We build handling equipment for battery module lines. The next lines need a six-axis industrial handling arm, with its plinth and gripper, that lifts stacks of cells from one station to the next.

1. Quantity: 300 a year.
2. Load: 210 kg at the flange, gripper included. A stack has ten cells, measures 776 x 275 mm and weighs up to 150 kg, with its centre 108 mm above its underside.
3. Reach: at least 2,600 mm from the slewing axis to the wrist centre, all round a full circle.
4. Speed: at least 75°/s on the three main axes and 120°/s on the wrist axes.
5. Wrist travel with the gripper's lines connected: tilt 100° each way, both rolls 160° each way.
6. Repeatability: within 0.3 mm.
7. Floor space: 1,250 x 1,100 mm. The arm's mounting face lies 400 mm above the floor, level with our platforms. Total mass at most 1,700 kg.
8. It is moved by a fork truck with tines of 140 x 60 mm at 700 mm centres.
9. Tool interface: ISO 9409-1-125-6-M10, so that other tools fit.
10. Supply: three-phase 380 V, 14 kW, and air at 6 bar. The control cabinet stands apart. If power or air fails, the arm keeps its pose and the gripper its stack.
11. Safety to ISO 10218-1. The three main axes need mechanical stops that hold the fully loaded arm at full speed; parts that are renewed afterwards are acceptable.
12. The cells are live: no metal may touch them, and no grease may reach them.

We have machining, turning, gear cutting, sheet metal, welding, moulding and painting in house or nearby, and buy castings, forgings, extrusions, pressings, plastics, electronics and drives from the usual suppliers.

# The design

## What the stack asks of each axis

The stack's centre lies 608 mm from the tilting axis J5: 290 to the flange, 200 to the top of the gripper plate, 10 of bed and 108. That gives 150 × 9.81 × 0.608 = 895 N m. With a gripper of about 55 kg, J5 holds roughly 1,160 N m. J2 and J3 below are estimates for their worst poses with this stack and gripper, 205 kg in all. Motor torque is taken through the gears at 80%.

| Axis | Needs, N m | Reducer, rated / peak | Motor, continuous |
|---|---|---|---|
| J1 slew | acceleration only | 3,100 / 7,750 | 5,190 |
| J2 shoulder | 12,200, or 7,740 with balancer | 7,000 / 17,500 | 7,800 |
| J3 elbow | 5,240 | 4,900 / 12,250 | 7,370 |
| J4 roll | up to 1,160 | 1,275 / 3,190 | 1,410 |
| J5 tilt | 1,160 | 1,225 / 3,060 | 1,380 |
| J6 roll | 75 | 410 / 1,025 | 930 |

The stretched arm has about 3,900 kg m² about J1. The peak torque gives 7,750 / 3,900 = 2 rad/s², so J1 reaches 100°/s in 0.9 s.

One arc-minute lost at J1 is 1 mm at the stack. All six reducers are therefore cycloidal, and their own main bearings carry the links.

## Links, and where the motors sit

Reach is 240 + 1,300 + √(1,360² + 230²) = 2,919 mm.

| Choice | Alternative | Why it loses |
|---|---|---|
| Gas balancer at J2 | Counterweight 500 mm behind the shoulder | 4,460 / (9.81 × 0.5) = 910 kg breaks the mass limit |
| | Same motor, lower gearing | 12,200 N m needs about 318:1, which leaves 57°/s |
| J3 motor at the elbow | Parallel link from the shoulder | With its crank in line with the forearm, it has no lever when the arm is stretched |
| Wrist motors along the forearm | All behind the elbow, on nested shafts | Saves about 260 N m at J3, but the shafts fill the bore that the cables need |
| Trailing J1 stop | Fixed block of the same width | Costs 23° of the circle |

The balancer gives 26 to 30 kN on a crank of 180 mm. The lower arm is an iron box, 151 mm deep with 12 mm walls. Where its first core hole lies it is about 259 mm wide, and 12,200 N m bends it with about 20 MPa. Stiffness sets the material: aluminium of the same shape would bend more than twice as far. From the elbow outward every kilogram loads J2 and J3, so those castings are aluminium.

## A full circle with a hard stop

A steel slider runs in a greased track round the drum. The turret's dog trails it 13.5° each way to one of two crush tubes, so J1 stops at ±182°. A stalled drive presses a tube with 7,750 / 0.278 = 28 kN, or 63 MPa on its 443 mm². In a crash it should fold at about 100 kN over 80 mm. That is 8 kJ, against 6 kJ in the loaded arm. A drive that keeps pushing adds 7,750 × 0.08 / 0.278 = 2.2 kJ, which is too much: tube and track must be longer.

J2 and J3 have steel arcs with polyurethane buffers, which meet hollow lugs on the lower arm. At 85°/s stack and gripper alone bring ½ × 205 × (3.25 × 1.48)² = 2.4 kJ to J2's stop. Its buffer is 30 mm high, so the mean force passes 2.4 / 0.03 = 80 kN, where a stall gives 17,500 / 0.244 = 72 kN. Stops and lugs of both axes must be worked out for a crash.

## Cables through turning joints

At J1 the harness runs up the axis through a fixed tube. Two block clamps leave 520 mm free, so half a turn twists it by 180 / 0.52 = 346° a metre. The cables must be torsion types rated 360° a metre; a 180° type would fail. J1 and J4 have spur stages that set their motors beside the axis and leave the middle hollow.

J2 and J3 are crossed in free loops. The J5 and J6 cables coil inside the forearm. The gripper's hose crosses each wrist axis in its own bow, which limits J4 and J6 to ±180° with this gripper.

## Wrist and gripper

A toothed belt drives J5 from a motor 332 mm behind the axis. J6 has its motor on the wrist's side, with a mitre pair and a shaft.

A 100 mm ram clamps the stack lengthwise with 0.6 × π × 100² / 4 = 4.7 kN. At a friction of 0.5 the two rubber-lined jaws hold 4.7 kN, over three times the stack's weight. At 3.5 m J1's 100°/s and 2 rad/s² add 10.7 and 7 m/s², so the stack pulls with 150 × √(9.81² + 10.7² + 7²) = 2.4 kN, and the grip is 1.95 times that. An 80 mm ram would give 3.0 kN, only 1.25 times. The ram's axis lies 115 mm above the middle of the gripper plate and bends it with 4.7 × 115 = 540 N m. Where windows and pockets leave least of the plate, that is 540,000 / 6,900 = 78 MPa even without the side stop's help, and 6061-T6 bears 240. Cells, jaws and bracket are still to be tested under this force, and so is how far the plate bows. Two pushers square the cells against a rib. Bistable valves with check valves keep the pressure in if power or air fails.

## Pieces at 300 a year

This volume pays for patterns and drilling jigs. Most cast faces that are machined carry 3 to 5 mm of stock, and most cast walls are drafted.

| Pieces | Material | Process |
|---|---|---|
| Base, turret, lower arm | ductile iron | sand cast, stress relieved, milled |
| Elbow housing, gear case, forearm, wrist body | aluminium A356 | sand cast, T6, milled |
| Pinions, centre gears | 16MnCr5 | turned, hobbed, case-hardened |
| J6 shaft, mitre spacer, tool flange, balancer pins | 42CrMo4 | turned |
| Axis stops, keeper | S355 | flame cut, milled or drilled |
| Plinth | S235 | cut, welded, seats milled |
| Fork pockets, crush tubes | S235 | sawn tube |
| Cable tubes | S235 | turned |
| Connector plate, clamp hanger, washers | S235 | laser cut, hanger bent |
| Pulleys | 7075-T6 | turned, milled |
| Gripper plate | 6061-T6 | routed |
| Jaws, ram bracket, pedestal | 6061-T6 | cut or turned, welded, milled |
| Side stop | 6061-T6 | sawn bar |
| Belt cover, outriggers, pusher bars | 6061-T6 | laser cut |
| Bearing cap | 6061-T6 | turned |
| Encoders' battery board | FR4 | etched, soldered |
| Bed, pads | phenolic laminate | routed |
| Jaw linings | NBR | die cut |
| Coat of jaws, pusher bars and side stop | polyurethane rubber | masked, sprayed |

Motors, reducers, balancer, belt, mitre gears, bearings, cylinders, guides, valves and connectors are bought.

## Building and servicing it

The turret is built on the bench with its two reducers and the J1 motor, and lowered onto the base. The base goes on the plinth. Lower arm, elbow, forearm, wrist and gripper follow, each built aside. The harness is laid link by link.

Each grease room has an inlet and an outlet. Each axis has a reamed zero hole in both links for a gauge. Crush tubes and buffers unscrew.

## Against the brief

The model that follows still lacks these changes: larger reducers at J2, J3 and J4 with the castings round them, J2's motor, longer J1 crush tubes and track, and fork pockets set further in. All of them hold up its release.

| Need | Verdict |
|---|---|
| 300 a year | Met: no piece needs more than patterns, dies for soft sheet and jigs |
| 210 kg | Missed: at 205 kg J2 is 11% and J3 7% over the reducers' life ratings in the worst pose, and J2 is under 1% inside its motor's continuous torque. The last 5 kg add up to 5 × 9.81 × 3.29 = 160 N m, which takes J2 about 1% past it. J5 then holds about 1,190 of its rated 1,225 N m, so the gripper's mass must be confirmed. J3 must take J2's present reducer, 45 kg heavier; J2 then needs a larger reducer and motor, for at least 7,740 + 160 + 45 × 9.81 × 1.3 = 8,470 N m, and more with the larger elbow housing and J4's heavier reducer |
| Reach, full circle | Met: 2,919 mm, ±180° |
| Speed | Gearing allows 85 to 100°/s and 140 to 200°/s. To be tested under load: J2 at 75°/s in its worst pose draws about 12.7 kW from a 7.5 kW motor, and its new motor must give at least 8,470 × 1.31 / 0.8 = 13.9 kW while such a lift lasts. J3 draws 5,240 × 1.31 / 0.8 = 8.6 kW, also from 7.5 kW, which its motor's supplier must confirm |
| Wrist travel | Met: rolls ±180°, tilt 110°. Beyond that the gripper plate can meet the forearm, and the cell's program must bar it |
| Repeatability | To be tested |
| Floor space, height | Met: 1,120 x 990 mm, 400 mm |
| Mass | Not yet shown with all changes: 1,460 kg as modelled, 1,505 kg with J3's new reducer. The heavier drives of J2 and J4, and the larger castings round all three reducers, must add no more than the 195 kg left |
| Fork truck | Fit missed: openings 168 x 108 mm at 696 mm centres, but the screws' heads inside them stand 560 mm apart, and so do the tines' inner edges. Each pocket must move 6 mm inward, for 6 mm of play on both sides. Balance on the tines with the arm folded is to be tested |
| Tool interface | Met: six M10 on 125 mm, spigot 160, pilot 80, pin 10 mm |
| 380 V, 14 kW | To be tested on the real cycle. With its losses J2's 13.9 kW passes 14 kW for a moment, J3 can add its 8.6 kW, and the cabinet must buffer that peak |
| Power or air fails | Pose met: the J2 brake holds 80 × 203 = 16,200 N m, even without the balancer. J2's new motor and reducer must hold at least 12,200 + 160 + 570 = 12,930 N m. Grip to be tested |
| Safety, stops | Missed: a crash of J1 tilts the J2 bearings with 46.4 kN m, three times the 15 they allow, and J4's are near their limit without one. Both need the larger reducers, and the stops the changes and sums named above. Then crash tests for the stops, and an assessment of arm and cabinet to ISO 10218-1, are still to be done |
| No metal on cells | Met for a clamped stack: only laminate and rubber touch it. The top 17 mm of each jaw stands bare of the lining, 6 mm behind it, and the pusher bars and side stop show round their pads. A stack out of place could touch them, so 2 mm of sprayed rubber covers their faces towards the stack and their top and side edges, but not the 2 mm gap between jaws and side stop, which no cell can enter, nor the 30 mm of the stop's face that the moving jaw sweeps, 12 mm behind the pads. Whether the coat lasts and that strip stays untouched when stacks enter out of place is to be tested |
| No grease on cells | To be tested: every gear room is sealed, but the moving jaw's guides need grease too |

Two bearing loads stay open. The J2 bearings see about 14,800 of their 15,000 N m of tilt when J1 accelerates hardest. In a crash J1's tube gives 100 × 0.278 = 27.8 kN m, not 7.75. J1's brake, geared 135:1, can add 80 × 135 = 10,800 N m and the balancer 7,800, so J2's new reducer must bear 46.4 kN m of tilt once, and more if the crash tests show a tube folding above 100 kN. The J4 reducer is near its tilting limit with the wrist level, and a stop on the brakes alone may pass it. The controller must limit acceleration there, and the supplier's data must be confirmed before the gear case's pattern is cut. No controller softens a brake stop, so J4 needs a reducer whose bearings take one, and a crash of J1, in a larger gear case. The reducers of J3, J5 and J6 must be checked for that crash.

design.py (build123d, millimetres) builds the pieces and their assembly, and ends with product, the parts list, where each made piece names the folder of its shop programs. Its other words: bodies: what moves as one, the first standing still; joins: how the copies of a body hold; joints: a tree, each at 0 in the pose drawn; flexible: thin and springy; stops: copies that meet at the end of a range; loops: pins that close a linkage; couples: gears, screws, belts and cables; followers: pushed along until they touch; cables: drawn only; order: each copy with the way it comes from, and how far; show: about six seconds of the product at work; stands: false if it is held, hung or bolted down; mounted: what a wall, door or bench holds; pushed: stays until it is moved on; yearly: how many are made in a year; spec: the ratings, loads, sizes and flows of such a product; drives: what moves each axis; tools: tool points with their payload; unit: two parts of one bought reducer or screw; tolerances: datums, sizes and fits that matter, by piece. Part 1 of 6:

FILE: design.py
"""Six-axis handling robot, 210 kg at the flange, on its plinth and with a gripper for battery cell stacks."""

import math
from collections import namedtuple
from functools import cache

from build123d import *


# ---------------------------------------------------------------- axes
PLINTH_HEIGHT = 400
SHOULDER_OFFSET, SHOULDER_HEIGHT = 240, 655
ARM_LENGTH = 1300
ELBOW_OFFSET, FOREARM_LENGTH = 230, 1360
FLANGE_DISTANCE = 290
# Angles count from: turret square to the base, lower arm upright, forearm square to it, wrist straight.
POSE = {"J1": -4, "J2": 60, "J3": -74, "J4": -17, "J5": 82, "J6": 45}
TRAVEL = {"J1": (-180, 180), "J2": (-93, 65), "J3": (-80, 110), "J4": (-360, 360), "J5": (-120, 120), "J6": (-360, 360)}
SPEED = {"J1": 100, "J2": 85, "J3": 90, "J4": 140, "J5": 148, "J6": 200}
# Rated load, and the height of its centre above the bed. A stack of ten 587 Ah cells has these sizes, and weighs 115 kg.
STACK_KG, STACK_LENGTH, STACK_WIDTH, STACK_CENTRE = 150, 776, 275, 108

# ---------------------------------------------------------------- shop standards
DRAFT, STOCK, LEAD_IN = 1.5, 3, 1
PITCH = {3: 0.5, 4: 0.7, 5: 0.8, 6: 1.0, 8: 1.25, 10: 1.5, 12: 1.75, 16: 2.0, 20: 2.5}
CLEAR = {3: 3.4, 4: 4.5, 5: 5.5, 6: 6.6, 8: 9, 10: 11, 12: 13.5, 16: 17.5, 20: 22}
HEAD = {3: 5.5, 4: 7, 5: 8.5, 6: 10, 8: 13, 10: 16, 12: 18, 16: 24, 20: 30}
SPIGOT_PLAY, BOND_PLAY, BACKLASH = {180: 0.04, 400: 0.06}, 0.12, 0.12  # the play by diameter, up to
PLUG, OUTLET_PLUG = 10, 16  # grease plugs
ZERO_PIN = 6  # for the gauge that sets an axis to its zero
WELD_STOCK = 1  # milled off a sole once it is welded
EDGE_BREAK = 0.3  # cut edges are chamfered by this much or tumbled; they are drawn square
Dowel = namedtuple("Dowel", "d length")  # ISO 2338
Circlip = namedtuple("Circlip", "bore thick groove width")  # DIN 472

# ---------------------------------------------------------------- bought drives
Key = namedtuple("Key", "width height length")  # DIN 6885
Motor = namedtuple("Motor", "name torque peak kg frame flange body cap cap_d pilot circle screw shaft shaft_length key end_screw rotor_d rotor_length plug seal")
MAIN_MOTOR = Motor("AC servo motor 180 frame, 7.5 kW, 48 N m, peak 119 N m, 3000 rpm at most, with shaft seal, 24 V brake 80 N m, PTC thermistor and absolute encoder",
                   48, 119, 29, 180, 20, 240, 52, 90, 114.3, 200, 12, 35, 70, Key(10, 8, 50), 12, 110, 135, 38, 130)
WRIST_MOTOR = Motor("AC servo motor 130 frame, 3 kW, 14.3 N m, peak 43 N m, 3000 rpm at most, with shaft seal, 24 V brake 22 N m, PTC thermistor and absolute encoder",
                    14.3, 43, 11, 130, 12, 160, 38, 70, 110, 145, 8, 22, 50, Key(6, 6, 18), 6, 74, 80, 28, 117)
PILOT_HEIGHT, SHAFT_SHOULDER, PLUG_HEIGHT = 4, 8, 44

# Along a reducer z runs from the carrier's output face toward the input; the case's flange lies between front and back.
Reducer = namedtuple("Reducer", "size ratio rated kg flange body carrier length front back case_circle case_count case_screw out_circle out_count out_screw bore face_seal")
RV1 = Reducer("hollow 320C", 35.6, 3100, 80, 440, 372, 320, 115, 60, 95, 406, 16, 16, 260, 16, 16, 122, 200)
RV2 = Reducer("700N", 203, 7000, 102, 395, 330, 290, 170, 75, 115, 364, 20, 16, 220, 18, 16, 38, 152)
RV3 = Reducer("500N", 192, 4900, 57, 325, 280, 245, 137.5, 75, 105, 303, 24, 12, 190, 16, 16, 38, 152)
RV4 = Reducer("hollow Fine Cyclo F2CF-C45", 59, 1275, 32, 292, 250, 190, 93, 40, 65, 272, 12, 10, 140, 12, 10, 79, 164)
RV5 = Reducer("125N", 121, 1225, 13.9, 221, 186, 150, 80, 44, 66, 204, 8, 10, 110, 12, 10, 27, 130)
RV6 = Reducer("42N", 81, 410, 6.3, 159, 130, 110, 65, 25, 45, 145, 12, 6, 96, 16, 6, 22, 50)
PEAK_FACTOR, CASE_SETBACK, RECESS = 2.5, 12, 6
CARRIER_DOWELS = {RV5: (Dowel(16, 32), 34), RV6: (Dowel(6, 20), 35)}  # and how far from the axis they stand
DOWELLED_PLAY = 0.1  # of such a carrier in its pilot, so that pilot and dowel go in at once
SEAL_CORD, FACE_GROOVE = 3, 2.4  # squeezed 20% in a face, 17% in a bore

Bearing = namedtuple("Bearing", "name bore outside width")
B61824, B61814 = Bearing("ball bearing 61824", 120, 150, 16), Bearing("ball bearing 61814", 70, 90, 10)
B6205, B6005, B6004 = Bearing("BEARING 6205", 25, 52, 15), Bearing("ball bearing 6005-2RS, with contact seals", 25, 47, 12), Bearing("BEARING 6004", 20, 42, 12)

# Spur stages ahead of the two hollow reducers; seat is where the centre gear lies along its reducer
Stage = namedtuple("Stage", "module pinion wheel width seat hub flange circle count screw bearing tube tube_bore seal seal_width")
STAGE1 = Stage(2.5, 25, 95, 26, 138, 126, 170, 150, 8, 8, B61824, 90, 80, 110, 12)
STAGE4 = Stage(2, 47, 98, 20, 104, 76, 110, 94, 6, 6, B61814, 50, 42, 68, 8)
BEARING_GAP, END_WASHER = 4, 5

# ---------------------------------------------------------------- plinth and base
PLINTH_LENGTH, PLINTH_WIDTH, PLINTH_TOP, PLINTH_WALL = 1000, 870, 25, 8
PLINTH_FOOT, PLINTH_FOOT_RIM, PLINTH_SET_IN = 12, 60, 6
PLINTH_SEAT_D, PLINTH_SEAT, BASE_DOWEL = 170, 2, Dowel(16, 36)
PLINTH_CHAMFER = 1  # on the flame-cut edges of the top
BASE_SIDE, BASE_CORNER, BASE_UNDERSIDE, BASE_PLATE = 700, 90, 4, 30
FOOT_AT, FOOT_D, ANCHOR_FAR, ANCHOR_NEAR, ANCHOR_SEAT = 262, 156, 298, 238, 34
DRUM_R, DRUM_TOP, DRUM_INSIDE = 244, 325, 230
J1_FACE, J1_FLANGE = 205, 35
POCKET_LENGTH, POCKET_WIDTH, POCKET_HEIGHT, POCKET_WALL = 512, 180, 120, 6
POCKET_PAD, POCKET_LEVEL, POCKET_SCREWS = 258, 268, (110, 64)
BOX_FACE, BOX_WIDTH, BOX_TOP, RIB = 305, 280, 205, 20
PANEL_LEVEL, PANEL, PANEL_WINDOW = 116, (250, 156, 5), (212, 118)
BOX_DEPTH = 130  # the connector box's room ends short of the flange that seats the J1 carrier's screws
BOARD, BOARD_HOLES, BOARD_STANDOFF, BOARD_AT, BOARD_PLUG_AT = (72, 90, 1.6), (62, 80), 12, 66, -26
CELLS_AT, CELL_PEG = (2, 21), (6, 23.24)  # AA holders
Socket = namedtuple("Socket", "size x y pitch")  # heavy-duty connectors; pitch is that of their screws
POWER_SOCKET, SIGNAL_SOCKET, AIR_INLET_AT = Socket("24B", -38, 30, 130), Socket("10B", -58, -30, 83), (12, -35)
SOCKET_WIDTH, SOCKET_ACROSS, SOCKET_CUT, EARTH_AT = 43, 32, 35, 85
J1_OUTLET_ANGLE, J1_OUTLET_LEVEL, J1_OUTLET_BOSS = 45, 187, 32
OVERRUN = 2  # each stop is met so many degrees past its axis's range
# The J1 stop is a slider in a greased track round the front of the drum. The turret's dog trails it along, so that J1 can turn a full circle, up to one of two crush tubes.
# A tube bears the drive's stall, 28 kN, unharmed. In a crash it folds at 100 kN over 80 mm and is renewed: that is 8 kJ, and the stretched arm at full load and speed brings 6.
TRACK_INSIDE, TRACK_OUTSIDE, TRACK_WALL, TRACK_RIM, TRACK_HALF, TRACK_CORNER = 250, 325, 345, 362, 42, 12
TRACK_BED, TRACK_DEPTH, TRACK_FLOOR, TRACK_PLAY = 230, 30, 20, 0.5
SLIDER_R, SLIDER_TOP, NOSE_R, NOSE_TOP = 306, 328, 272, 368
SLIDER_FOOT_HALF, SLIDER_HALF, DOG_HALF = 12, 7, 4.5  # half angles
SLIDER_SWING = SLIDER_HALF + DOG_HALF + OVERRUN
KEEPER_INSIDE, KEEPER_THICK, KEEPER_HALF, KEEPER_CIRCLE, KEEPER_SCREWS = 311, 20, 30, 678, 8
CRUSH_D, CRUSH_WALL, CRUSH_LENGTH, CRUSH_FOOT_D, CRUSH_FOOT, CRUSH_AT, CRUSH_LEVEL = 50, 3, 115, 60, 8, 278, 297

# ---------------------------------------------------------------- turret
# Outlines are drawn round circles (x, y, radius), counter-clockwise; a negative radius is a hollow curve.
DECK_PLAN = [(-460, -82, 60), (0, 500, 800), (250, -156, 100), (270, 225, 70), (-120, 165, 130), (-460, -20, 60)]
DECK_BOTTOM, DECK_PARTING, DECK_RIM, DECK_WALL = 336, 386, 434, 17
# The tray's floor carries the head and the balancer's lug to the neck. The web under the head ends short of the J1 bearing's boss.
DECK_UNDERSIDE, DECK_THICK, FOOT_FILLET = 378, 25, 16
DECK_FLOOR = DECK_UNDERSIDE + DECK_THICK
WEB_SIDE, WEB_THICK, WEB_EDGE = [(-420, 380), (-98, 380), (-135, 560), (-420, 640)], 28, 10
NECK_R, HEAD_R, RIM_R, CUP_R = 224, 203, 150, 134
TOWER_SIDE = [(-SHOULDER_OFFSET, SHOULDER_HEIGHT, RIM_R), (-372, 415, -100), (-240, 300, 28), (420, 300, 20), (420, DECK_RIM - 20, 20), (305, DECK_RIM + 300, -300)]
J1_MOTOR_SEAT, J1_MOTOR_ANGLE, J1_MOTOR_SPIN = 410, -72.5, 8
J2_MOTOR_SEAT, J2_MOTOR_SPIN = -80, 90
OUTPUT_FACE = 145  # both carriers of the lower arm, across the robot
LUG_AT, LUG_R, LUG_NEAR, LUG_FAR, PIN_FACE = (234, 500), 66, 226, 270, 314
NOSE_WAY = 125  # the J1 stop's way through the front skirt, to each side
CHEEK_WINDOW = (68, 32, 15, 13, 499)  # length, height, corner, and where it lies

# ---------------------------------------------------------------- conduits and their holders
HOSE, HARNESS, BRANCH, LEAD, HOSE_EXIT = 54, 40, 30, 20, (-64, DECK_FLOOR + 33)
Clamp = namedtuple("Clamp", "bore outside width level spin")  # spin turns its foot from across the conduit to along it
HOSE_CLAMP, HOSE_RING, HARNESS_CLAMP = Clamp(HOSE, 68, 30, 35, 0), Clamp(HOSE, 92, 44, 48, 90), Clamp(HARNESS, 54, 30, 35, 0)
CLAMP_FOOT, CLAMP_PITCH, CLIP_EYE = (30, 96, 6), 82, (24, 15)
TURRET_CLAMPS_AT = {HOSE_CLAMP: ("-Y", -66, -304, 404), HOSE_RING: ("+X", 354, -115, 387), HARNESS_CLAMP: ("+Y", 120, 299, 386)}
HEAD_CLIPS_R, HEAD_CLIPS_ACROSS, HEAD_CLIP_ANGLES = 196, -56, (27, 47)
GLAND_D, GLAND_PITCH, GLAND_FLANGE = 56, 84, 6
# The harness takes J1's turn in a straight length on the axis, between a block clamp on a hanger in the base and one on the turret's head.
BUNDLE, BUNDLE_LEVEL, BUNDLE_BEND, TWIST_LENGTH = 42, 26, 46, 520
BlockClamp = namedtuple("BlockClamp", "length width height level pitch")
TWIST_CLAMP = BlockClamp(71, 30, 61, 29, 52)  # DIN 3015-1 group 5
TWIST_FROM = BUNDLE_LEVEL + BUNDLE_BEND + TWIST_CLAMP.width
TWIST_TO = TWIST_FROM + TWIST_LENGTH
TWIST_PAD_DEPTH, TWIST_PAD_ANGLE, RETURN_ANGLE = 45, 15, 30
HANGER_THICK, HANGER_RADIUS, HANGER_HALF, HANGER_RIM, HANGER_WINDOW, HANGER_PITCH, HANGER_PLAY = 5, 5, 92, 14, 110, 160, 0.6

# ---------------------------------------------------------------- lower arm and balancer
ARM_SIDE = [(0, 0, 200), (251, 247, -150), (0, ARM_LENGTH, 160), (-998, 890, -900)]
ARM_NEAR, ARM_PARTING, ARM_FAR, ARM_WALL, ARM_EDGE = OUTPUT_FACE - RECESS, 220, 290, 12, 22
ARM_HOLES, ARM_HOLE_D = [(-20, 432), (14, 914)], 100
ARM_FLANGE, ARM_CABLE_WAY, ARM_INLET, ARM_CLAMP_AT, ARM_EARTH_AT = 185, 60, 330, 52, -110
ARM_OUTLET = ARM_FLANGE + STOCK + HARNESS_CLAMP.level
CRANK, CRANK_ANGLE, CRANK_BOSS_R = 180, 162, 44
PIN_D, PIN_PRESS, PIN_DEPTH, PIN_COLLAR, PIN_COLLAR_D, PIN_JOURNAL, PIN_SCREW = 50, 0.05, 24, 8, 70, 45, 20
# The balancer tilts the J2 bearings with 7,800 N m at most, and with J1 at its peak with 14,800 of the 15,000 that they allow.
BALANCER_OPEN, BALANCER_CLOSED = 26, 30  # kN
BALANCER_D, BALANCER_LENGTH, BALANCER_ROD, BALANCER_ROD_LENGTH, EYE_WIDTH = 90, 400, 40, 350, 36
# The J2 and J3 stops are arcs on the reducers' flanges, with a buffer on each nose. A lug of the lower arm meets them.
# The drive's stall presses a buffer with 16 MPa (J2) or 13 (J3), by about a fifth of its height; after a crash at full speed it is renewed.
BUFFER, BUFFER_FACE, BUFFER_PLATE, BUFFER_SCREW, BUFFER_PITCH = 30, (80, 60), 5, 8, 44
Stop = namedtuple("Stop", "joint rv lug aside")  # half the lug's angle, and how far it lies off the arm's middle
STOP2, STOP3 = Stop("J2", RV2, 7.5, 0), Stop("J3", RV3, 18, 10)
STOP_HEIGHT, STOP_SHELF, STOP_SCREWS, STOP_NOSE, STOP_DOWEL, LUG_TOP, LUG_RIB = 60, 25, 10, 36, Dowel(12, 80), 72, 12
# The lugs are cored out from inside the arm, so that they freeze with its walls. A stall bends a lug's flank with about 120 MPa.
LUG_WALL, LUG_TIP, LUG_CORNER, LUG_FILLET = 12, 8, 8, 5

# ---------------------------------------------------------------- elbow housing and J4 gear case
ELBOW_SIDE = [(0, 0, 140), (-50, 70, 200), (-135, 130, 175), (-470, 300, 58), (-470, 170, 58), (-385, -110, -200)]
ELBOW_NEAR, ELBOW_FAR, ELBOW_WALL, ELBOW_FRONT = -112, 34, 14, -435
ELBOW_HUB_R, ELBOW_RIM_R, ELBOW_RIM, ELBOW_CUP_R = 168, 160, -190, 148
J3_MOTOR_SEAT, J3_MOTOR_SPIN = -45, 72
ELBOW_ENTRY, ELBOW_EXIT, ELBOW_WINDOW = (-60, 218), (-122, 166), 52  # cable windows
J4_POCKET = (-165, -70, 142)  # rear end, floor, height: the motor has 5 all round, and draws back 70 with its pinion
LOAD_PAD = (-88, 322, 70)
J4_MOTOR_ANGLE = -14
COLLAR_R, COLLAR_LENGTH, COLLAR_FLOOR, COLLAR_SEAT, LOBE_LENGTH = 154, 134, 25, 88, 78
COLLAR_DRAFT, COLLAR_MOUTH = 1.1, RV4.flange + 2
COLLAR_CIRCLE = 184
J4_CASE_SPIN = 7.5  # the case's screws pass the pinion's screw and the zero hole
PINION_ROOM = (104, 58)  # diameter and depth

# ---------------------------------------------------------------- forearm and wrist
FOREARM_ROOT = FOREARM_LENGTH + ELBOW_FRONT - COLLAR_SEAT - RV4.back
FOREARM_SKIN = [(116, FOREARM_ROOT + RECESS, 3), (98, 675, 500), (91, 575, 450), (115, 385, 500), (111, 230)]  # radius, along, blend
FOREARM_BORE = [(92, FOREARM_ROOT - 32, 14), (84, 675, 500), (78, 575, 450), (96, 400, 300), (95, 225)]
CHEEK_IN, CHEEK_OUT, CHEEK_BOSS = 118, 146, 178
SCARF = [(600, -155), (290, 0, 400), (124, CHEEK_IN - STOCK, 90)]
CHEEK_SIDE, CHEEK_EDGE = [(0, 0, 117), (345, 0, 109)], 8
BELT_CASE = [(0, 0, 68), (285, -45, 38), (380, -45, 38), (380, 45, 38), (285, 45, 38)]
BELT_CASE_TOP, BELT_CASE_WALL, COVER = 204, 14, 4
BELT_PITCH, BELT_TEETH, BELT_WIDTH, BELT_PLANE, PULLEY_TEETH, BELT_TAKE_UP = 8, 115, 20, 169, 32, 2  # HTD 920-8M
J5_MOTOR_AT = (BELT_TEETH - PULLEY_TEETH) * BELT_PITCH / 2
J5_FACE = CHEEK_IN - RV5.back
# The J5 input shaft passes a lip seal and a circlip, and runs in two bearings under its pulley.
J5_SEAL, J5_SEAL_WIDTH, J5_SHIM, J5_BOSS_D, J5_CIRCLIP = 30, 7, (35, 25, 2), 62, Circlip(47, 1.75, 49.5, 1.85)
J5_PILOT_FLOOR = J5_FACE + RV5.length + 2
J5_BEARINGS_AT = [J5_PILOT_FLOOR + J5_SEAL_WIDTH + 3 + k * (B6005.width + J5_SHIM[2]) for k in range(2)]
J5_SHOULDER = J5_BEARINGS_AT[1] + B6005.width
J5_BOSS_TOP = J5_SHOULDER + 3
CHEEK_PAD, DRAIN_AT = (40, 20, 6, 182, 56), 462
WRIST_NECK_R, WRIST_TOP, WRIST_BOTTOM, WRIST_BARREL_R = 88, 262, -114, 84
J6_MOTOR_SEAT, J6_MOTOR_DROP = -72, 45
MITRE_MODULE, MITRE_TEETH, MITRE_FACE, MITRE_BACK, MITRE_HUB = 2, 28, 12, 47, 42
MITRE_SPACER_D, MITRE_WASHER_D, J6_CIRCLIP = 32, 28, Circlip(52, 2, 55, 2.15)
TUNNEL_D, TUNNEL_DEPTH, J6_BEARING_AT, CAP_D, CAP_CIRCLE, CAP_FLANGE = 68, 52, 160, 100, 84, 8
FLANGE_D, FLANGE_THICK = 172, 25
FLANGE_CIRCLE, FLANGE_SPIGOT, FLANGE_PILOT, FLANGE_PILOT_DEPTH, FLANGE_PIN = 125, 160, 80, 8, 10  # ISO 9409-1-125-6-M10: 160 h8, 80 H7, 10 H7
J6_FACE = FLANGE_DISTANCE - FLANGE_THICK + RECESS

# ---------------------------------------------------------------- gripper
PEDESTAL_HEIGHT, PEDESTAL_FOOT, PEDESTAL_TOP, PEDESTAL_TOP_D, PEDESTAL_CIRCLE = 180, 14, 10, 300, 262
COLUMN_D, COLUMN_WALL, GUSSET, FOOT_SPIGOT = 80, 5, 6, 6
PEDESTAL_DOWEL = Dowel(10, 24)
PEDESTAL_WASHER = (28, 10.5, 4)  # DIN 6340: it spreads a screw's 28 kN to 54 MPa, half of what the welded metal bears
PLATE_X, PLATE_HALF, PLATE_THICK = (-535, 490), 215, 20
TAB_END, TAB_Y = -663, (-50, 145)
WINDOWS = [(-330, -10, 135, 192), (276, -10, 150, 192)]
PLATE_POCKETS = [(-405, -162, 220, 76), (365, -162, 200, 76), (-290, 144, 180, 80), (290, 144, 180, 80), (-468, 47, 100, 160), (440, 47, 76, 150)]
PLATE_POCKET_DEPTH = 12
PLATE_TOP, PLATE_BORE = PEDESTAL_HEIGHT + PLATE_THICK, 220  # a key reaches the flange's screws through the bore
STACK_LINE, BED, BED_WINDOW = 47, (760, 230, 10), (80, 100, 8, 320, -50)
JAW, JAW_WIDTH, JAW_HEIGHT, JAW_FOOT, JAW_PAD, LINING_CORNER = 12, 300, 210, 92, 6, 8
SOLE = JAW - WELD_STOCK
FIXED_JAW_AT, MOVING_JAW_AT, JAW_STROKE = 390, -422, 30
# The rails end behind the open jaw's lining, clear of the stack.
RAIL_SPAN, RAIL_FROM, RAIL_LENGTH, BLOCK_AT, BLOCK_HEIGHT, BLOCK_HOLES = 210, -528, 110, 63, 30, (36, 32)  # size 20 guide
RAM_LEVEL, RAM_BORE, RAM_SIDE, RAM_LENGTH, RAM_ROD, RAM_ROD_END, RAM_HOLES = 105, 100, 116, 97, 25, 107, 89  # ISO 21287
BRACKET_AT, BRACKET_WIDTH, BRACKET_HEIGHT, BRACKET_FOOT = -577, 190, 180, 84
PUSHERS_AT, OUTRIGGER, OUTRIGGER_FROM = (-230, 205), (96, 250, 10), -150
PUSHER_SIDE, PUSHER_LENGTH, PUSHER_STROKE, PUSHER_HOLES = 64, 190, 100, (44, 150)
BAR_OUTWARD, BAR_INWARD, BAR_BELOW, BAR_HEIGHT, BAR_THICK = 150, 205, 22, 90, 10  # from the pusher's rod; the two bars span all ten cells
YOKE, YOKE_PITCH, PAD_HEIGHT, PAD_THICK = (104, 30, 10), 84, 40, 12
# The side stop is also the rib that keeps the plate flat under the ram's force.
SIDE_STOP, SIDE_STOP_AT = (1000, 12, 65), (-22.5, 205)
VALVES_AT, SENSOR_AT, SENSOR, GRIPPER_CLIPS_AT = (-205, -120), (-270, -15), (70, 24, 22), [(-60, -175), (-350, -140)]

Seat = namedtuple("Seat", "name floor d depth inner fit", defaults=(0, False))
Holes = namedtuple("Holes", "name face points d depth kind run", defaults=("through", 0))  # run: how deep a tapped hole's core runs on as a passage
Pocket = namedtuple("Pocket", "name floor length width radius depth")


# ================================================================ sketches and features
def facing(way, x=0, y=0, z=0, spin=0):
    """The plane at (x, y, z) that looks along "+X" ... "-Z", turned by spin about its normal."""
    normal = Vector(*(int(way[0] + "1") * (axis == way[1]) for axis in "XYZ"))
    along = Vector(0, 1, 0) if way[1] == "X" else Vector(1, 0, 0)
    return Plane((x, y, z), along.rotate(Axis((0, 0, 0), normal), spin), normal)


def moved(plane, x=0, y=0, z=0, spin=0):
    return Plane(plane.location * Pos(x, y, z) * Rot(0, 0, spin))


def flipped(plane, z=0):
    return Plane(plane.offset(z).origin, plane.x_dir, -plane.z_dir)


def polar(radius, angle):
    return radius * math.cos(math.radians(angle)), radius * math.sin(math.radians(angle))


def ring(count, circle, start=0):
    return [polar(circle / 2, start + 360 * k / count) for k in range(count)]


def corners(length, width, x=0, y=0):
    return [(x + a * length / 2, y + b * width / 2) for a, b in ((1, 1), (-1, 1), (-1, -1), (1, -1))]


def rounded(points):
    """A polygon; a third number on a corner is its radius."""
    edges, turns = [], []
    for before, here, after in zip(points[-1:] + points, points, points[1:] + points[:1]):
        corner = Vector(*here[:2])
        come, go = (corner - Vector(*before[:2])).normalized(), (Vector(*after[:2]) - corner).normalized()
        back = here[2] * math.tan(math.radians(come.get_angle(go)) / 2) if len(here) > 2 else 0
        turns.append((corner - come * back, come, corner + go * back))
    for (start, come, end), (onward, _, _) in zip(turns, turns[1:] + turns[:1]):
        if (end - start).length > 1e-6:
            edges.append(Edge.make_tangent_arc(start, come, end))
        if (onward - end).length > 1e-6:
            edges.append(Edge.make_line(end, onward))
    return upward(Face(Wire(edges)))


def upward(face):
    return face if face.normal_at().Z > 0 else -face


def oblong(length, width, radius, x=0, y=0):
    return rounded([(*corner, radius) for corner in corners(length, width, x, y)])


def sector(inside, outside, half, inset=0):
    """A piece of a ring between two radii, half degrees to each side of +x."""
    outer, inner = ([Vector(*polar(radius, side * (half - math.degrees(math.asin(inset / radius))))) for side in sides]
                    for radius, sides in ((outside - inset, (-1, 0, 1)), (inside + inset, (1, 0, -1))))
    return upward(Face(Wire([Edge.make_three_point_arc(*outer), Edge.make_line(outer[-1], inner[0]), Edge.make_three_point_arc(*inner), Edge.make_line(inner[-1], outer[0])])))


def kidney(inside, outside, half, radius, inset=0):
    """A sector with round corners."""
    face = sector(inside, outside, half, inset)
    return face.fillet_2d(radius, face.vertices())


def wrapped(circles, inset=0):
    """The outline that lies round the circles like a belt."""
    rounds = [(Vector(x, y), radius - inset) for x, y, radius in circles]
    spans = []
    for (a, ra), (b, rb) in zip(rounds, rounds[1:] + rounds[:1]):
        way, lean = (b - a).normalized(), (ra - rb) / (b - a).length
        out = way * lean + Vector(way.Y, -way.X) * math.sqrt(1 - lean**2)
        spans.append((a + out * ra, b + out * rb, Vector(-out.Y, out.X)))
    edges = []
    for (_, end, way), (start, stop, _) in zip(spans[-1:] + spans, spans):
        edges += [Edge.make_tangent_arc(end, way, start), Edge.make_line(start, stop)]
    return upward(Face(Wire(edges)))


def prism(sketch, at, height):
    return Solid.extrude(at * sketch, at.z_dir * height)


def slab(sketch, at, up, down=0, edge=0, edge_below=0):
    """A cast body, drafted both ways from the plane, with rounded edges."""
    with BuildPart(mode=Mode.PRIVATE) as body:
        if up:
            extrude(at * sketch, up, dir=at.z_dir, taper=DRAFT)
        if down:
            extrude(-(at * sketch), down, dir=-at.z_dir, taper=DRAFT)
        for radius, end in ((edge, -1), (edge_below, 0)):
            if radius:
                fillet(body.faces().filter_by(at).sort_by(Axis(at.origin, at.z_dir))[end].edges(), radius)
    return body.part.solid()


def turned(profile, at=Plane.XY):
    """The points (radius, height), revolved about the plane's normal."""
    return Solid.revolve(at.location * (Plane.XZ * rounded(profile)), 360, Axis(at.origin, at.z_dir))


def tube(outside, inside, start, end, at=Plane.XY):
    return turned([(inside / 2, start), (outside / 2, start), (outside / 2, end), (inside / 2, end)], at)


def boss(d, height, at, edge=2, draft=DRAFT):
    """A drafted round boss, d across at its foot."""
    return turned([(0, 0), (d / 2, 0), (d / 2 - height * math.tan(math.radians(draft)), height, edge), (0, height)], at)


def blend(body, radius):
    """Rounds the edges where the last feature meets the rest."""
    fillet(body.edges(Select.NEW), radius)


def spigot(d):
    """What slides into a bore of d."""
    return d - min(play for most, play in SPIGOT_PLAY.items() if d <= most)


def spots(holes):
    return [moved(holes.face, x, y) for x, y in holes.points]


def drill_depth(holes):
    return holes.run or holes.depth + {"tap": 3 * PITCH.get(holes.d, 0), "ream": 2}.get(holes.kind, 0)


def reaming_stock(d):
    return 0.2 if d <= 13 else 0.5


def cut_holes(groups):
    """Kinds: through, counterbore; tap, ream and ream in jig, which are blind; tap through and ream through."""
    for holes in groups:
        radius, over = holes.d / 2, 0 if holes.kind == "counterbore" else 0.5
        profile = [(0, over), (radius, over), (radius, -holes.depth), (0, -holes.depth)]
        if holes.kind in ("tap", "ream"):
            core = radius - (PITCH[holes.d] if holes.kind == "tap" else reaming_stock(holes.d)) / 2
            profile[3:] = [(core, -holes.depth), (core, -drill_depth(holes)), (0, -drill_depth(holes) - core * (0.6 if holes.run else 0.36))]
        add([turned(profile, at) for at in spots(holes)], mode=Mode.SUBTRACT)


def cut_seats(seats):
    """Machined faces and bores. Where a seat fits, fit is the height of its mouth, which takes a lead-in."""
    for seat in seats:
        radius, inner = seat.d / 2, seat.inner / 2
        wall = [(radius, seat.depth)]
        if seat.fit:
            wall = [(radius, seat.fit - LEAD_IN), (radius + LEAD_IN, seat.fit), (radius + LEAD_IN, max(seat.depth, seat.fit + 0.5))]
        add(turned([(inner, 0), (radius, 0), *wall, (inner, wall[-1][1])], seat.floor), mode=Mode.SUBTRACT)


def cut_pockets(pockets):
    for pocket in pockets:
        add(prism(oblong(pocket.length, pocket.width, pocket.radius), pocket.floor, pocket.depth), mode=Mode.SUBTRACT)


def dowel_slot(dowel, floor, depth):
    """One dowel of a pair stands in a reamed hole, the other in this slot, whose x points at it."""
    width = dowel.d + 0.04
    return Pocket("slot of the second dowel", floor, dowel.d + 2, width, width / 2, depth)


def zero_hole(joint, face, depth=12, kind="ream in jig"):
    """Each axis has one in both its links. At its zero they lie in line, or side by side for a gauge with two pins."""
    return Holes(f"{joint} zero hole", face, [(0, 0)], ZERO_PIN, depth, kind)


def clamp_feet(clamp):
    return ring(2, CLAMP_PITCH, 90 + clamp.spin)


def clamp_taps(clamp, face):
    return Holes("conduit clamp screws", face, clamp_feet(clamp), 6, 12, "tap")


def twist_clamp_taps(face, depth=12, kind="tap"):
    return Holes("twist clamp screws", face, ring(2, TWIST_CLAMP.pitch), 6, depth, kind)


def clip_tap(face):
    return Holes("hose clip screw", face, [(0, 0)], 6, 12, "tap")


def gland_taps(face, wall):
    return Holes("gland screws", face, ring(2, GLAND_PITCH), 6, wall + 1, "tap through")


def cut_keyway(bore, key, start, end):
    reach = keyway_reach(bore, key)
    add(Solid.make_box(reach, key.width, end - start, Plane((0, -key.width / 2, start))), mode=Mode.SUBTRACT)


def keyway_reach(bore, key):
    return bore / 2 + {6: 2.8, 10: 3.3}[key.width]


def key_at(shaft, key, middle):
    """A round-ended key on the +x side of a shaft along z."""
    top = keyway_reach(shaft, key) - 0.3
    return prism(oblong(key.width, key.length, key.width / 2), facing("+X", top - key.height, 0, middle), key.height)


def involute(radius, module, teeth):
    """Half the angle that a tooth takes up at that radius."""
    pitch, pressure = module * teeth / 2, math.radians(20)
    there = math.acos(min(pitch * math.cos(pressure) / radius, 1))
    return (math.pi * module / 2 - BACKLASH) / (2 * pitch) + math.tan(pressure) - pressure - math.tan(there) + there


def toothed(teeth, flank):
    """A wheel's outline, one tooth on +x; flank lists (radius, half angle) from root to tip."""
    edges = []
    for k in range(teeth):
        point = lambda radius, angle: Vector(*polar(radius, 360 * k / teeth + math.degrees(angle)))
        rise, fall = [point(r, -a) for r, a in flank], [point(r, a) for r, a in flank[::-1]]
        root = point(flank[0][0], 2 * math.pi / teeth - flank[0][1])
        edges += [Edge.make_three_point_arc(*rise), Edge.make_line(rise[-1], fall[0]), Edge.make_three_point_arc(*fall), Edge.make_line(fall[-1], root)]
    return upward(Face(Wire(edges)))


def spur(module, teeth):
    pitch = module * teeth / 2
    return toothed(teeth, [(r, involute(r, module, teeth)) for r in (pitch - 1.25 * module, pitch, pitch + module)])


def centres(stage):
    return stage.module * (stage.pinion + stage.wheel) / 2


def motor_holes(motor):
    return ring(4, motor.circle, 45)


def case_ring(rv):
    return ring(rv.case_count, rv.case_circle, 180 / rv.case_count)


def out_ring(rv):
    return ring(rv.out_count, rv.out_circle, 180 / rv.out_count)


def motor_pad(motor, play=2):
    side = motor.frame + 2 * play
    return oblong(side, side, motor.frame / 7)


def pilot_seat(name, motor, at, through):
    return Seat(name, at.offset(-through), motor.pilot, through, fit=through)


def seal_seat(name, bore, face):
    """The groove of an O-ring in a face."""
    return Seat(name, face.offset(-FACE_GROOVE), bore + 2 * SEAL_CORD + 1.2, FACE_GROOVE, bore - 1.2)


def motor_groove(motor, at):
    return seal_seat("groove of the motor's O-ring", motor.seal, at)


def case_seats(name, rv, at, cast_bore):
    """The face and the pilot bore that take a reducer's case; at is the reducer's own plane."""
    pilot = rv.length - rv.back + 2
    return [Seat(f"{name} case face", flipped(at, rv.back), rv.flange + 16, STOCK + 1, cast_bore - 8),
            Seat(f"{name} case pilot", flipped(at, rv.length + 2), rv.body, pilot, cast_bore - 8, pilot)]


def pin_seats(face, d):
    """The face and the bore for a balancer pin."""
    return [Seat("face of the balancer pin", face, d, STOCK + 1), Seat("balancer pin bore", face.offset(-PIN_DEPTH - 2), PIN_D, PIN_DEPTH + 2, fit=PIN_DEPTH + 2)]


def pin_tap(face):
    return Holes("balancer pin screw", face.offset(-PIN_DEPTH - 2), [(0, 0)], PIN_SCREW, 29, "tap")


def stop_dowel_hole(rv, at):
    """The dowel passes through the stop and the reducer's flange, and clocks both."""
    return Holes("stop dowel", flipped(at, rv.back), [(rv.case_circle / 2, 0)], STOP_DOWEL.d, STOP_DOWEL.length - STOP_SHELF - rv.back + rv.front + 2, "ream in jig")


def carrier_dowel_hole(rv, face):
    dowel, radius = CARRIER_DOWELS[rv]
    return Holes("carrier dowel", face, [(radius, 0)], dowel.d, dowel.length / 2 + 1, "ream")


def carrier_dowel_slot(rv, face):
    """The dowel is pressed into the carrier. The pilot centres it, so this slot points at the axis, and only its flanks bear."""
    hole = carrier_dowel_hole(rv, face)
    return dowel_slot(CARRIER_DOWELS[rv][0], spots(hole)[0].offset(-hole.depth), hole.depth)._replace(name="slot of the carrier's dowel")


def circlip_seat(circlip, floor):
    return Seat("groove of the circlip", floor, circlip.groove, circlip.width)


def carrier_seat(name, rv, at, inner):
    return Seat(f"{name} carrier seat", at, rv.carrier, RECESS + 1, inner, RECESS)


# ================================================================ where the links and drives lie
BASE = Pos(0, 0, PLINTH_HEIGHT)
TURRET = BASE * Rot(0, 0, POSE["J1"])
ARM = TURRET * Pos(-SHOULDER_OFFSET, 0, SHOULDER_HEIGHT) * Rot(0, POSE["J2"], 0)
ELBOW = ARM * Pos(0, 0, ARM_LENGTH) * Rot(0, POSE["J3"], 0)
COLLAR = ELBOW * facing("-X", ELBOW_FRONT, 0, ELBOW_OFFSET, 180).location
FOREARM = ELBOW * Pos(-FOREARM_LENGTH, 0, ELBOW_OFFSET) * Rot(POSE["J4"], 0, 0)
WRIST = FOREARM * Rot(0, POSE["J5"] - 90, 0)
TOOL = WRIST * Pos(0, 0, FLANGE_DISTANCE) * Rot(0, 0, POSE["J6"])

# Each reducer's plane in the link that holds its case, and in the link that holds its carrier.
# The J2 and J3 cases are clocked so that their stops lie opposite the arm's lugs in the middle of the travel.
CASE1, OUT1 = facing("+Z", z=J1_FACE), facing("+Z", z=J1_FACE)
CASE2 = facing("-Y", -SHOULDER_OFFSET, OUTPUT_FACE, SHOULDER_HEIGHT, -90 - sum(TRAVEL["J2"]) / 2)
CASE3 = facing("-Y", 0, OUTPUT_FACE, 0, 90 + sum(TRAVEL["J3"]) / 2 + STOP3.aside)
OUT2, OUT3 = facing("-Y", y=OUTPUT_FACE), facing("-Y", 0, OUTPUT_FACE, ARM_LENGTH)
CASE4, OUT4 = facing("-Z", z=COLLAR_SEAT + RV4.back, spin=J4_CASE_SPIN), facing("+X", FOREARM_ROOT)
CASE5, OUT5 = facing("+Y", y=J5_FACE), facing("+Y", y=J5_FACE)
CASE6, OUT6 = facing("-Z", z=J6_FACE), facing("-Z", z=RECESS - FLANGE_THICK)
# Each motor's seat, with its plugs on +x.
MOTOR1 = facing("+Z", *polar(centres(STAGE1), J1_MOTOR_ANGLE), J1_MOTOR_SEAT, J1_MOTOR_SPIN)
MOTOR2 = facing("-Y", -SHOULDER_OFFSET, J2_MOTOR_SEAT, SHOULDER_HEIGHT, J2_MOTOR_SPIN)
MOTOR3 = facing("-Y", y=J3_MOTOR_SEAT, spin=J3_MOTOR_SPIN)
MOTOR4 = facing("-Z", *polar(centres(STAGE4), J4_MOTOR_ANGLE), spin=90)
MOTOR5 = facing("-Y", J5_MOTOR_AT, CHEEK_IN, spin=180)
MOTOR6 = facing("-Y", 0, J6_MOTOR_SEAT, -J6_MOTOR_DROP, 180)


# ================================================================ base
ANCHORS = [(a * x, b * y) for a, b in corners(2, 2) for x, y in ((ANCHOR_FAR, ANCHOR_NEAR), (ANCHOR_NEAR, ANCHOR_FAR))]
PANEL_FACE = facing("+X", BOX_FACE, 0, PANEL_LEVEL)
PANEL_HOLES = [(x, y * (PANEL[1] / 2 - 9)) for x in (-100, 0, 100) for y in (-1, 1)]
POCKET_FACES = [facing("-Y", 0, -POCKET_PAD, POCKET_LEVEL), facing("+Y", 0, POCKET_PAD, POCKET_LEVEL)]
BASE_FLANGE = facing("-Z", z=J1_FACE - J1_FLANGE)
TUBE_FLANGE_D, TUBE_FLANGE, TUBE_CIRCLE = 119, 8, 106
SUMP_D, SUMP, J1_ZERO_AT = 180, 4, polar((DRUM_R + DRUM_INSIDE) / 2, 45)
FEET = corners(2 * FOOT_AT, 2 * FOOT_AT)
TRACK = facing("+Z", z=TRACK_BED, spin=180)
KEEPER_SEAT = TRACK.offset(TRACK_DEPTH)
ABUTMENTS = [Plane(Rot(0, 0, 180 + side * (SLIDER_SWING + SLIDER_HALF)) * facing(way, CRUSH_AT, side * (CRUSH_LENGTH + CRUSH_FOOT), CRUSH_LEVEL).location) for side, way in ((-1, "+Y"), (1, "-Y"))]
BASE_FIXTURE = Holes("holes for the fixture", facing("+Z", z=BASE_PLATE), corners(300, 560), 8.5, BASE_PLATE - BASE_UNDERSIDE)
BASE_BELOW = [*(Seat("foot", facing("-Z", x, y), FOOT_D + 10, STOCK) for x, y in FEET),
              Seat("seat of the screws and the cable tube", BASE_FLANGE, RV1.out_circle + 36, STOCK + 1, 70),
              Seat("mouth of the cable tube's bore", BASE_FLANGE.offset(-2), STAGE1.tube, 2, fit=2)]
BASE_ABOVE = [*(Seat("anchor seat", facing("+Z", x, y, ANCHOR_SEAT), 46, STOCK + 1) for x, y in ANCHORS),
              carrier_seat("J1", RV1, OUT1, 70),
              Seat("grease sump", OUT1.offset(-SUMP), SUMP_D, SUMP, 70),
              Seat("cable tube bore", OUT1.offset(-J1_FLANGE - 1), STAGE1.tube, J1_FLANGE + 1 - SUMP, fit=J1_FLANGE + 1 - SUMP)]
ANCHOR_HOLES = Holes("anchor holes", facing("+Z", z=ANCHOR_SEAT), ANCHORS, CLEAR[20], ANCHOR_SEAT)
OUT1_HOLES = Holes("J1 carrier screws", BASE_FLANGE, out_ring(RV1), CLEAR[RV1.out_screw], J1_FLANGE)
TUBE_TAPS = Holes("cable tube screws", BASE_FLANGE, ring(4, TUBE_CIRCLE, 45), 6, 12, "tap")
EARTH_TAP = Holes("earth screw", BASE_FLANGE, [(EARTH_AT, 0)], 6, 12, "tap")
HANGER_TAPS = Holes("hanger screws", BASE_FLANGE, ring(2, HANGER_PITCH, 90), 6, 14, "tap")
PANEL_TAPS = Holes("connector plate screws", PANEL_FACE, PANEL_HOLES, 6, 11, "tap")
POCKET_TAPS = [Holes("fork pocket screws", face, corners(*POCKET_SCREWS), 16, 22, "tap") for face in POCKET_FACES]
# The old grease of J1 leaves the sump by a drilling in the floor, between two of the carrier's screws, to a plug outside the drum.
J1_PASSAGE_AT, J1_OUTLET_AT = SUMP_D / 2 - 6, DRUM_R + 5
J1_PASSAGE = Holes("J1 grease passage", OUT1.offset(-SUMP), [polar(J1_PASSAGE_AT, J1_OUTLET_ANGLE)], 8.5, J1_FACE - SUMP - J1_OUTLET_LEVEL)
J1_OUTLET = Holes("J1 grease outlet", Plane(Rot(0, 0, J1_OUTLET_ANGLE) * facing("+X", J1_OUTLET_AT, 0, J1_OUTLET_LEVEL).location), [(0, 0)], OUTLET_PLUG, 20, "tap", J1_OUTLET_AT - J1_PASSAGE_AT + 2)
BASE_DOWEL_HOLE = Holes("dowel", facing("-Z", *FEET[0]), [(0, 0)], BASE_DOWEL.d, BASE_DOWEL.length / 2, "ream in jig")
BASE_SLOT = dowel_slot(BASE_DOWEL, facing("-Z", *FEET[2], BASE_DOWEL_HOLE.depth, -45), BASE_DOWEL_HOLE.depth)
KEEPER_TAPS = Holes("keeper screws", KEEPER_SEAT, [polar(KEEPER_CIRCLE / 2, KEEPER_HALF * ((2 * k + 1) / KEEPER_SCREWS - 1)) for k in range(KEEPER_SCREWS)], 12, 24, "tap")
CRUSH_TAPS = [Holes("crush tube screw", face, [(0, 0)], 10, 15, "tap") for face in ABUTMENTS]
BASE_HOLES = [ANCHOR_HOLES, OUT1_HOLES, TUBE_TAPS, EARTH_TAP, HANGER_TAPS, PANEL_TAPS, *POCKET_TAPS, J1_OUTLET, J1_PASSAGE, BASE_DOWEL_HOLE, KEEPER_TAPS, *CRUSH_TAPS,
              zero_hole("J1", facing("+Z", *J1_ZERO_AT, DRUM_TOP))]


def track_plan(inset=0):
    return kidney(TRACK_INSIDE, TRACK_OUTSIDE, TRACK_HALF, max(TRACK_CORNER - inset, 1), inset)


def keeper_seat_plan(inset=0):
    return kidney(KEEPER_INSIDE, TRACK_RIM + TRACK_CORNER, KEEPER_HALF + 2, max(TRACK_CORNER - inset, 1), inset)


def abutment_plan(side):
    """The lug behind a crush tube: it runs back into the drum, and stops short of the fork pocket."""
    face = [Vector(along, CRUSH_LENGTH + CRUSH_FOOT).rotate(Axis.Z, SLIDER_SWING + SLIDER_HALF) for along in (180, CRUSH_AT + CRUSH_FOOT_D / 2 + 4)]
    plan = [(face[0].X, face[0].Y), (face[1].X, face[1].Y, 4), (face[1].X - 11, POCKET_PAD - 6, 8), (185, POCKET_PAD - 6, 40), (*polar(DRUM_INSIDE, 68), 1)]
    return rounded([(x, side * y, *rest) for x, y, *rest in plan])

@cache
def base_skin():
    floor = facing("+Z", z=BASE_UNDERSIDE)
    lean = (DRUM_TOP - BASE_PLATE) * math.tan(math.radians(1.1))
    with BuildPart() as skin:
        add(slab(oblong(BASE_SIDE, BASE_SIDE, BASE_CORNER), floor, BASE_PLATE - BASE_UNDERSIDE, edge=6))
        add(turned([(0, BASE_PLATE - 5), (DRUM_R + 24, BASE_PLATE - 5), (DRUM_R + 24, BASE_PLATE), (DRUM_R + lean, BASE_PLATE, 16), (DRUM_R, DRUM_TOP, 4), (0, DRUM_TOP)]))
        for a, b in corners(2, 2):
            add(boss(FOOT_D, BASE_UNDERSIDE + STOCK, facing("-Z", a * FOOT_AT, b * FOOT_AT, BASE_UNDERSIDE)))
            pair = [(a * ANCHOR_FAR, b * ANCHOR_NEAR, 33), (a * ANCHOR_NEAR, b * ANCHOR_FAR, 33)]
            add(slab(wrapped(pair), floor.offset(10), ANCHOR_SEAT + STOCK - BASE_UNDERSIDE - 10, edge=3))
            blend(skin, 3)
        # posts for the fork pockets
        add(prism(oblong(150, 2 * POCKET_PAD, 12), floor.offset(10), DRUM_TOP - BASE_UNDERSIDE - 16))
        # connector box between two ribs at the rear, and two lower ribs at the front
        add(prism(oblong(BOX_FACE, BOX_WIDTH, 6, BOX_FACE / 2), floor.offset(10), BOX_TOP - BASE_UNDERSIDE - 10))
        rear_rib = rounded([(150, 20), (346, 20), (336, 160, 160), (290, 255, 120), (225, 296, 30), (150, 296)])
        front_rib = rounded([(-150, 20), (-338, 20), (-322, 110, 60), (-290, TRACK_BED - 5), (-150, TRACK_BED - 5)])
        for side in (-1, 1):
            for rib, y in ((rear_rib, BOX_WIDTH / 2), (front_rib, 70)):
                add(slab(rib, facing("-Y", y=side * y), RIB / 2, RIB / 2, 5, 5))
            blend(skin, 6)
        # the shelf of the J1 stop with its trough and its two abutments; the boss of the grease outlet
        shelf = TRACK.offset(-TRACK_FLOOR)
        for inside, outside, half in ((DRUM_INSIDE, TRACK_WALL, TRACK_HALF), (TRACK_OUTSIDE, TRACK_RIM, KEEPER_HALF)):
            add(prism(kidney(inside, outside, half + 3, 8), shelf, TRACK_FLOOR + TRACK_DEPTH + STOCK))
        add([prism(abutment_plan(side), shelf, DRUM_TOP - 4 - shelf.origin.Z) for side in (-1, 1)])
        add(prism(track_plan(STOCK), TRACK.offset(STOCK), TRACK_DEPTH + 1), mode=Mode.SUBTRACT)
        add(boss(J1_OUTLET_BOSS + 4, 12, J1_OUTLET.face.offset(-12)))
    return skin.part


@cache
def base_rooms():
    """The cup round the reducer; the room below with the connector box, its window and the tube's hole."""
    top, under = J1_FACE + RECESS, J1_FACE - J1_FLANGE - STOCK
    cup = turned([(0, top), (DRUM_INSIDE - 3, top, 12), (DRUM_INSIDE + 1, DRUM_TOP + 10), (0, DRUM_TOP + 10)])
    with BuildPart() as room:
        add(turned([(0, -50), (DRUM_INSIDE + 1, -50), (DRUM_INSIDE + 3, BASE_UNDERSIDE), (DRUM_INSIDE - 1, top - 22, 14), (185, top - 22, 20), (158, under, 20),
                    (STAGE1.tube / 2 - STOCK, under), (STAGE1.tube / 2 - STOCK - 2, top + 30), (0, top + 30)]))
        add(prism(oblong(*PANEL_WINDOW, 12), PANEL_FACE.offset(-BOX_DEPTH), BOX_DEPTH + 10))
        add(tube(J1_OUTLET_BOSS, 0, -120, 0, J1_OUTLET.face), mode=Mode.SUBTRACT)  # rib round the grease outlet
    return cup, room.part


def make_base():
    with BuildPart() as base:
        add(base_skin())
        add(base_rooms(), mode=Mode.SUBTRACT)
        cut_seats(BASE_BELOW + BASE_ABOVE)
        cut_pockets([BASE_SLOT])
        add([prism(track_plan(), TRACK, TRACK_DEPTH + STOCK), prism(keeper_seat_plan(), KEEPER_SEAT, STOCK)], mode=Mode.SUBTRACT)
        cut_holes([BASE_FIXTURE, *BASE_HOLES])
    return base.part


# ================================================================ turret
HEAD_AXIS = facing("+Y", -SHOULDER_OFFSET, 0, SHOULDER_HEIGHT)
LUG_FACE = facing("+Y", LUG_AT[0], PIN_FACE, LUG_AT[1])
J1_BEARING_AT = J1_FACE + STAGE1.seat + STAGE1.width + BEARING_GAP
J1_CEILING, J1_SEAL_AT = J1_BEARING_AT + 3, J1_BEARING_AT + B61824.width + 2
TURRET_CLAMPS = {clamp: facing(*place) for clamp, place in TURRET_CLAMPS_AT.items()}
HEAD_CLIPS = [Plane(moved(HEAD_AXIS, z=HEAD_CLIPS_ACROSS, spin=-angle).location * facing("+X", HEAD_CLIPS_R, spin=180).location) for angle in HEAD_CLIP_ANGLES]
TWIST_PAD = Plane(Rot(0, 0, TWIST_PAD_ANGLE) * facing("+X", -TWIST_CLAMP.level, 0, TWIST_TO + TWIST_CLAMP.width / 2).location)
TURRET_DRAINS = Holes("drain holes", facing("+Z", z=DECK_FLOOR), [(290, -140), (290, 0), (290, 150), (200, -215), (-110, 235), (-195, 175)], 8.5, DECK_THICK)
J2_PLUGS = Holes("J2 grease plugs", MOTOR2.offset(STOCK), [(0, -112), (0, 112)], PLUG, 25, "tap through")
J1_PLUGS = Holes("J1 grease plugs", facing("+Z", z=DECK_FLOOR), [(95, 110), (-50, 105)], PLUG, DECK_FLOOR - J1_CEILING, "tap through")
TURRET_BELOW = [*case_seats("J1", RV1, CASE1, RV1.body - 2 * STOCK),
                Seat("J1 bearing seat", facing("-Z", z=J1_BEARING_AT + B61824.width), B61824.outside, 14, 90, J1_BEARING_AT + B61824.width - J1_CEILING),
                Seat("inner ring relief", facing("-Z", z=J1_BEARING_AT + B61824.width + 2), B61824.outside - 10, 2, 90),
                Seat("J1 seal seat", facing("-Z", z=J1_SEAL_AT + STAGE1.seal_width), STAGE1.seal, STAGE1.seal_width, 90, STAGE1.seal_width)]
J1_MOTOR_PILOT, J1_PINION_ROOM = pilot_seat("J1 motor pilot", MAIN_MOTOR, MOTOR1, PILOT_HEIGHT + 2), 84
TURRET_FAR = [*case_seats("J2", RV2, CASE2, RV2.body - 2 * STOCK), *pin_seats(LUG_FACE, 104)]
J2_MOTOR_PILOT = pilot_seat("J2 motor pilot", MAIN_MOTOR, MOTOR2, 23)
CASE1_TAPS = Holes("J1 case screws", flipped(CASE1, RV1.back), case_ring(RV1), RV1.case_screw, 28, "tap")
CASE2_TAPS = Holes("J2 case screws", flipped(CASE2, RV2.back), case_ring(RV2), RV2.case_screw, 28, "tap")
MOTOR1_TAPS = Holes("J1 motor screws", MOTOR1, motor_holes(MAIN_MOTOR), MAIN_MOTOR.screw, 18, "tap")
MOTOR2_TAPS = Holes("J2 motor screws", MOTOR2, motor_holes(MAIN_MOTOR), MAIN_MOTOR.screw, 22, "tap through")
TURRET_CLAMP_TAPS = [clamp_taps(clamp, face) for clamp, face in TURRET_CLAMPS.items()]
TURRET_HOLES = [CASE1_TAPS, CASE2_TAPS, MOTOR1_TAPS, MOTOR2_TAPS, *TURRET_CLAMP_TAPS, twist_clamp_taps(TWIST_PAD), *map(clip_tap, HEAD_CLIPS), pin_tap(LUG_FACE), J1_PLUGS, stop_dowel_hole(RV2, CASE2),
                zero_hole("J1", facing("+Z", *J1_ZERO_AT, DECK_FLOOR), DECK_THICK, "ream through"), zero_hole("J2", facing("-X", -SHOULDER_OFFSET - HEAD_R, 15, SHOULDER_HEIGHT))]


def lug(inside, outside, half, root, height):
    """A drafted sector that stands on the plane."""
    with BuildPart(mode=Mode.PRIVATE) as body:
        loft([root.offset(level) * sector(inside, outside, half, level * math.tan(math.radians(DRAFT))) for level in (0, height)], ruled=True)
    return body.part


def footed(body, floor):
    """The body on a plate that lies under the plane, with a fillet round its foot."""
    with BuildPart(mode=Mode.PRIVATE) as whole:
        add(body)
        add(prism(oblong(1000, 1000, 0), floor, -2 * DECK_THICK))
        blend(whole, FOOT_FILLET)
    return whole.part
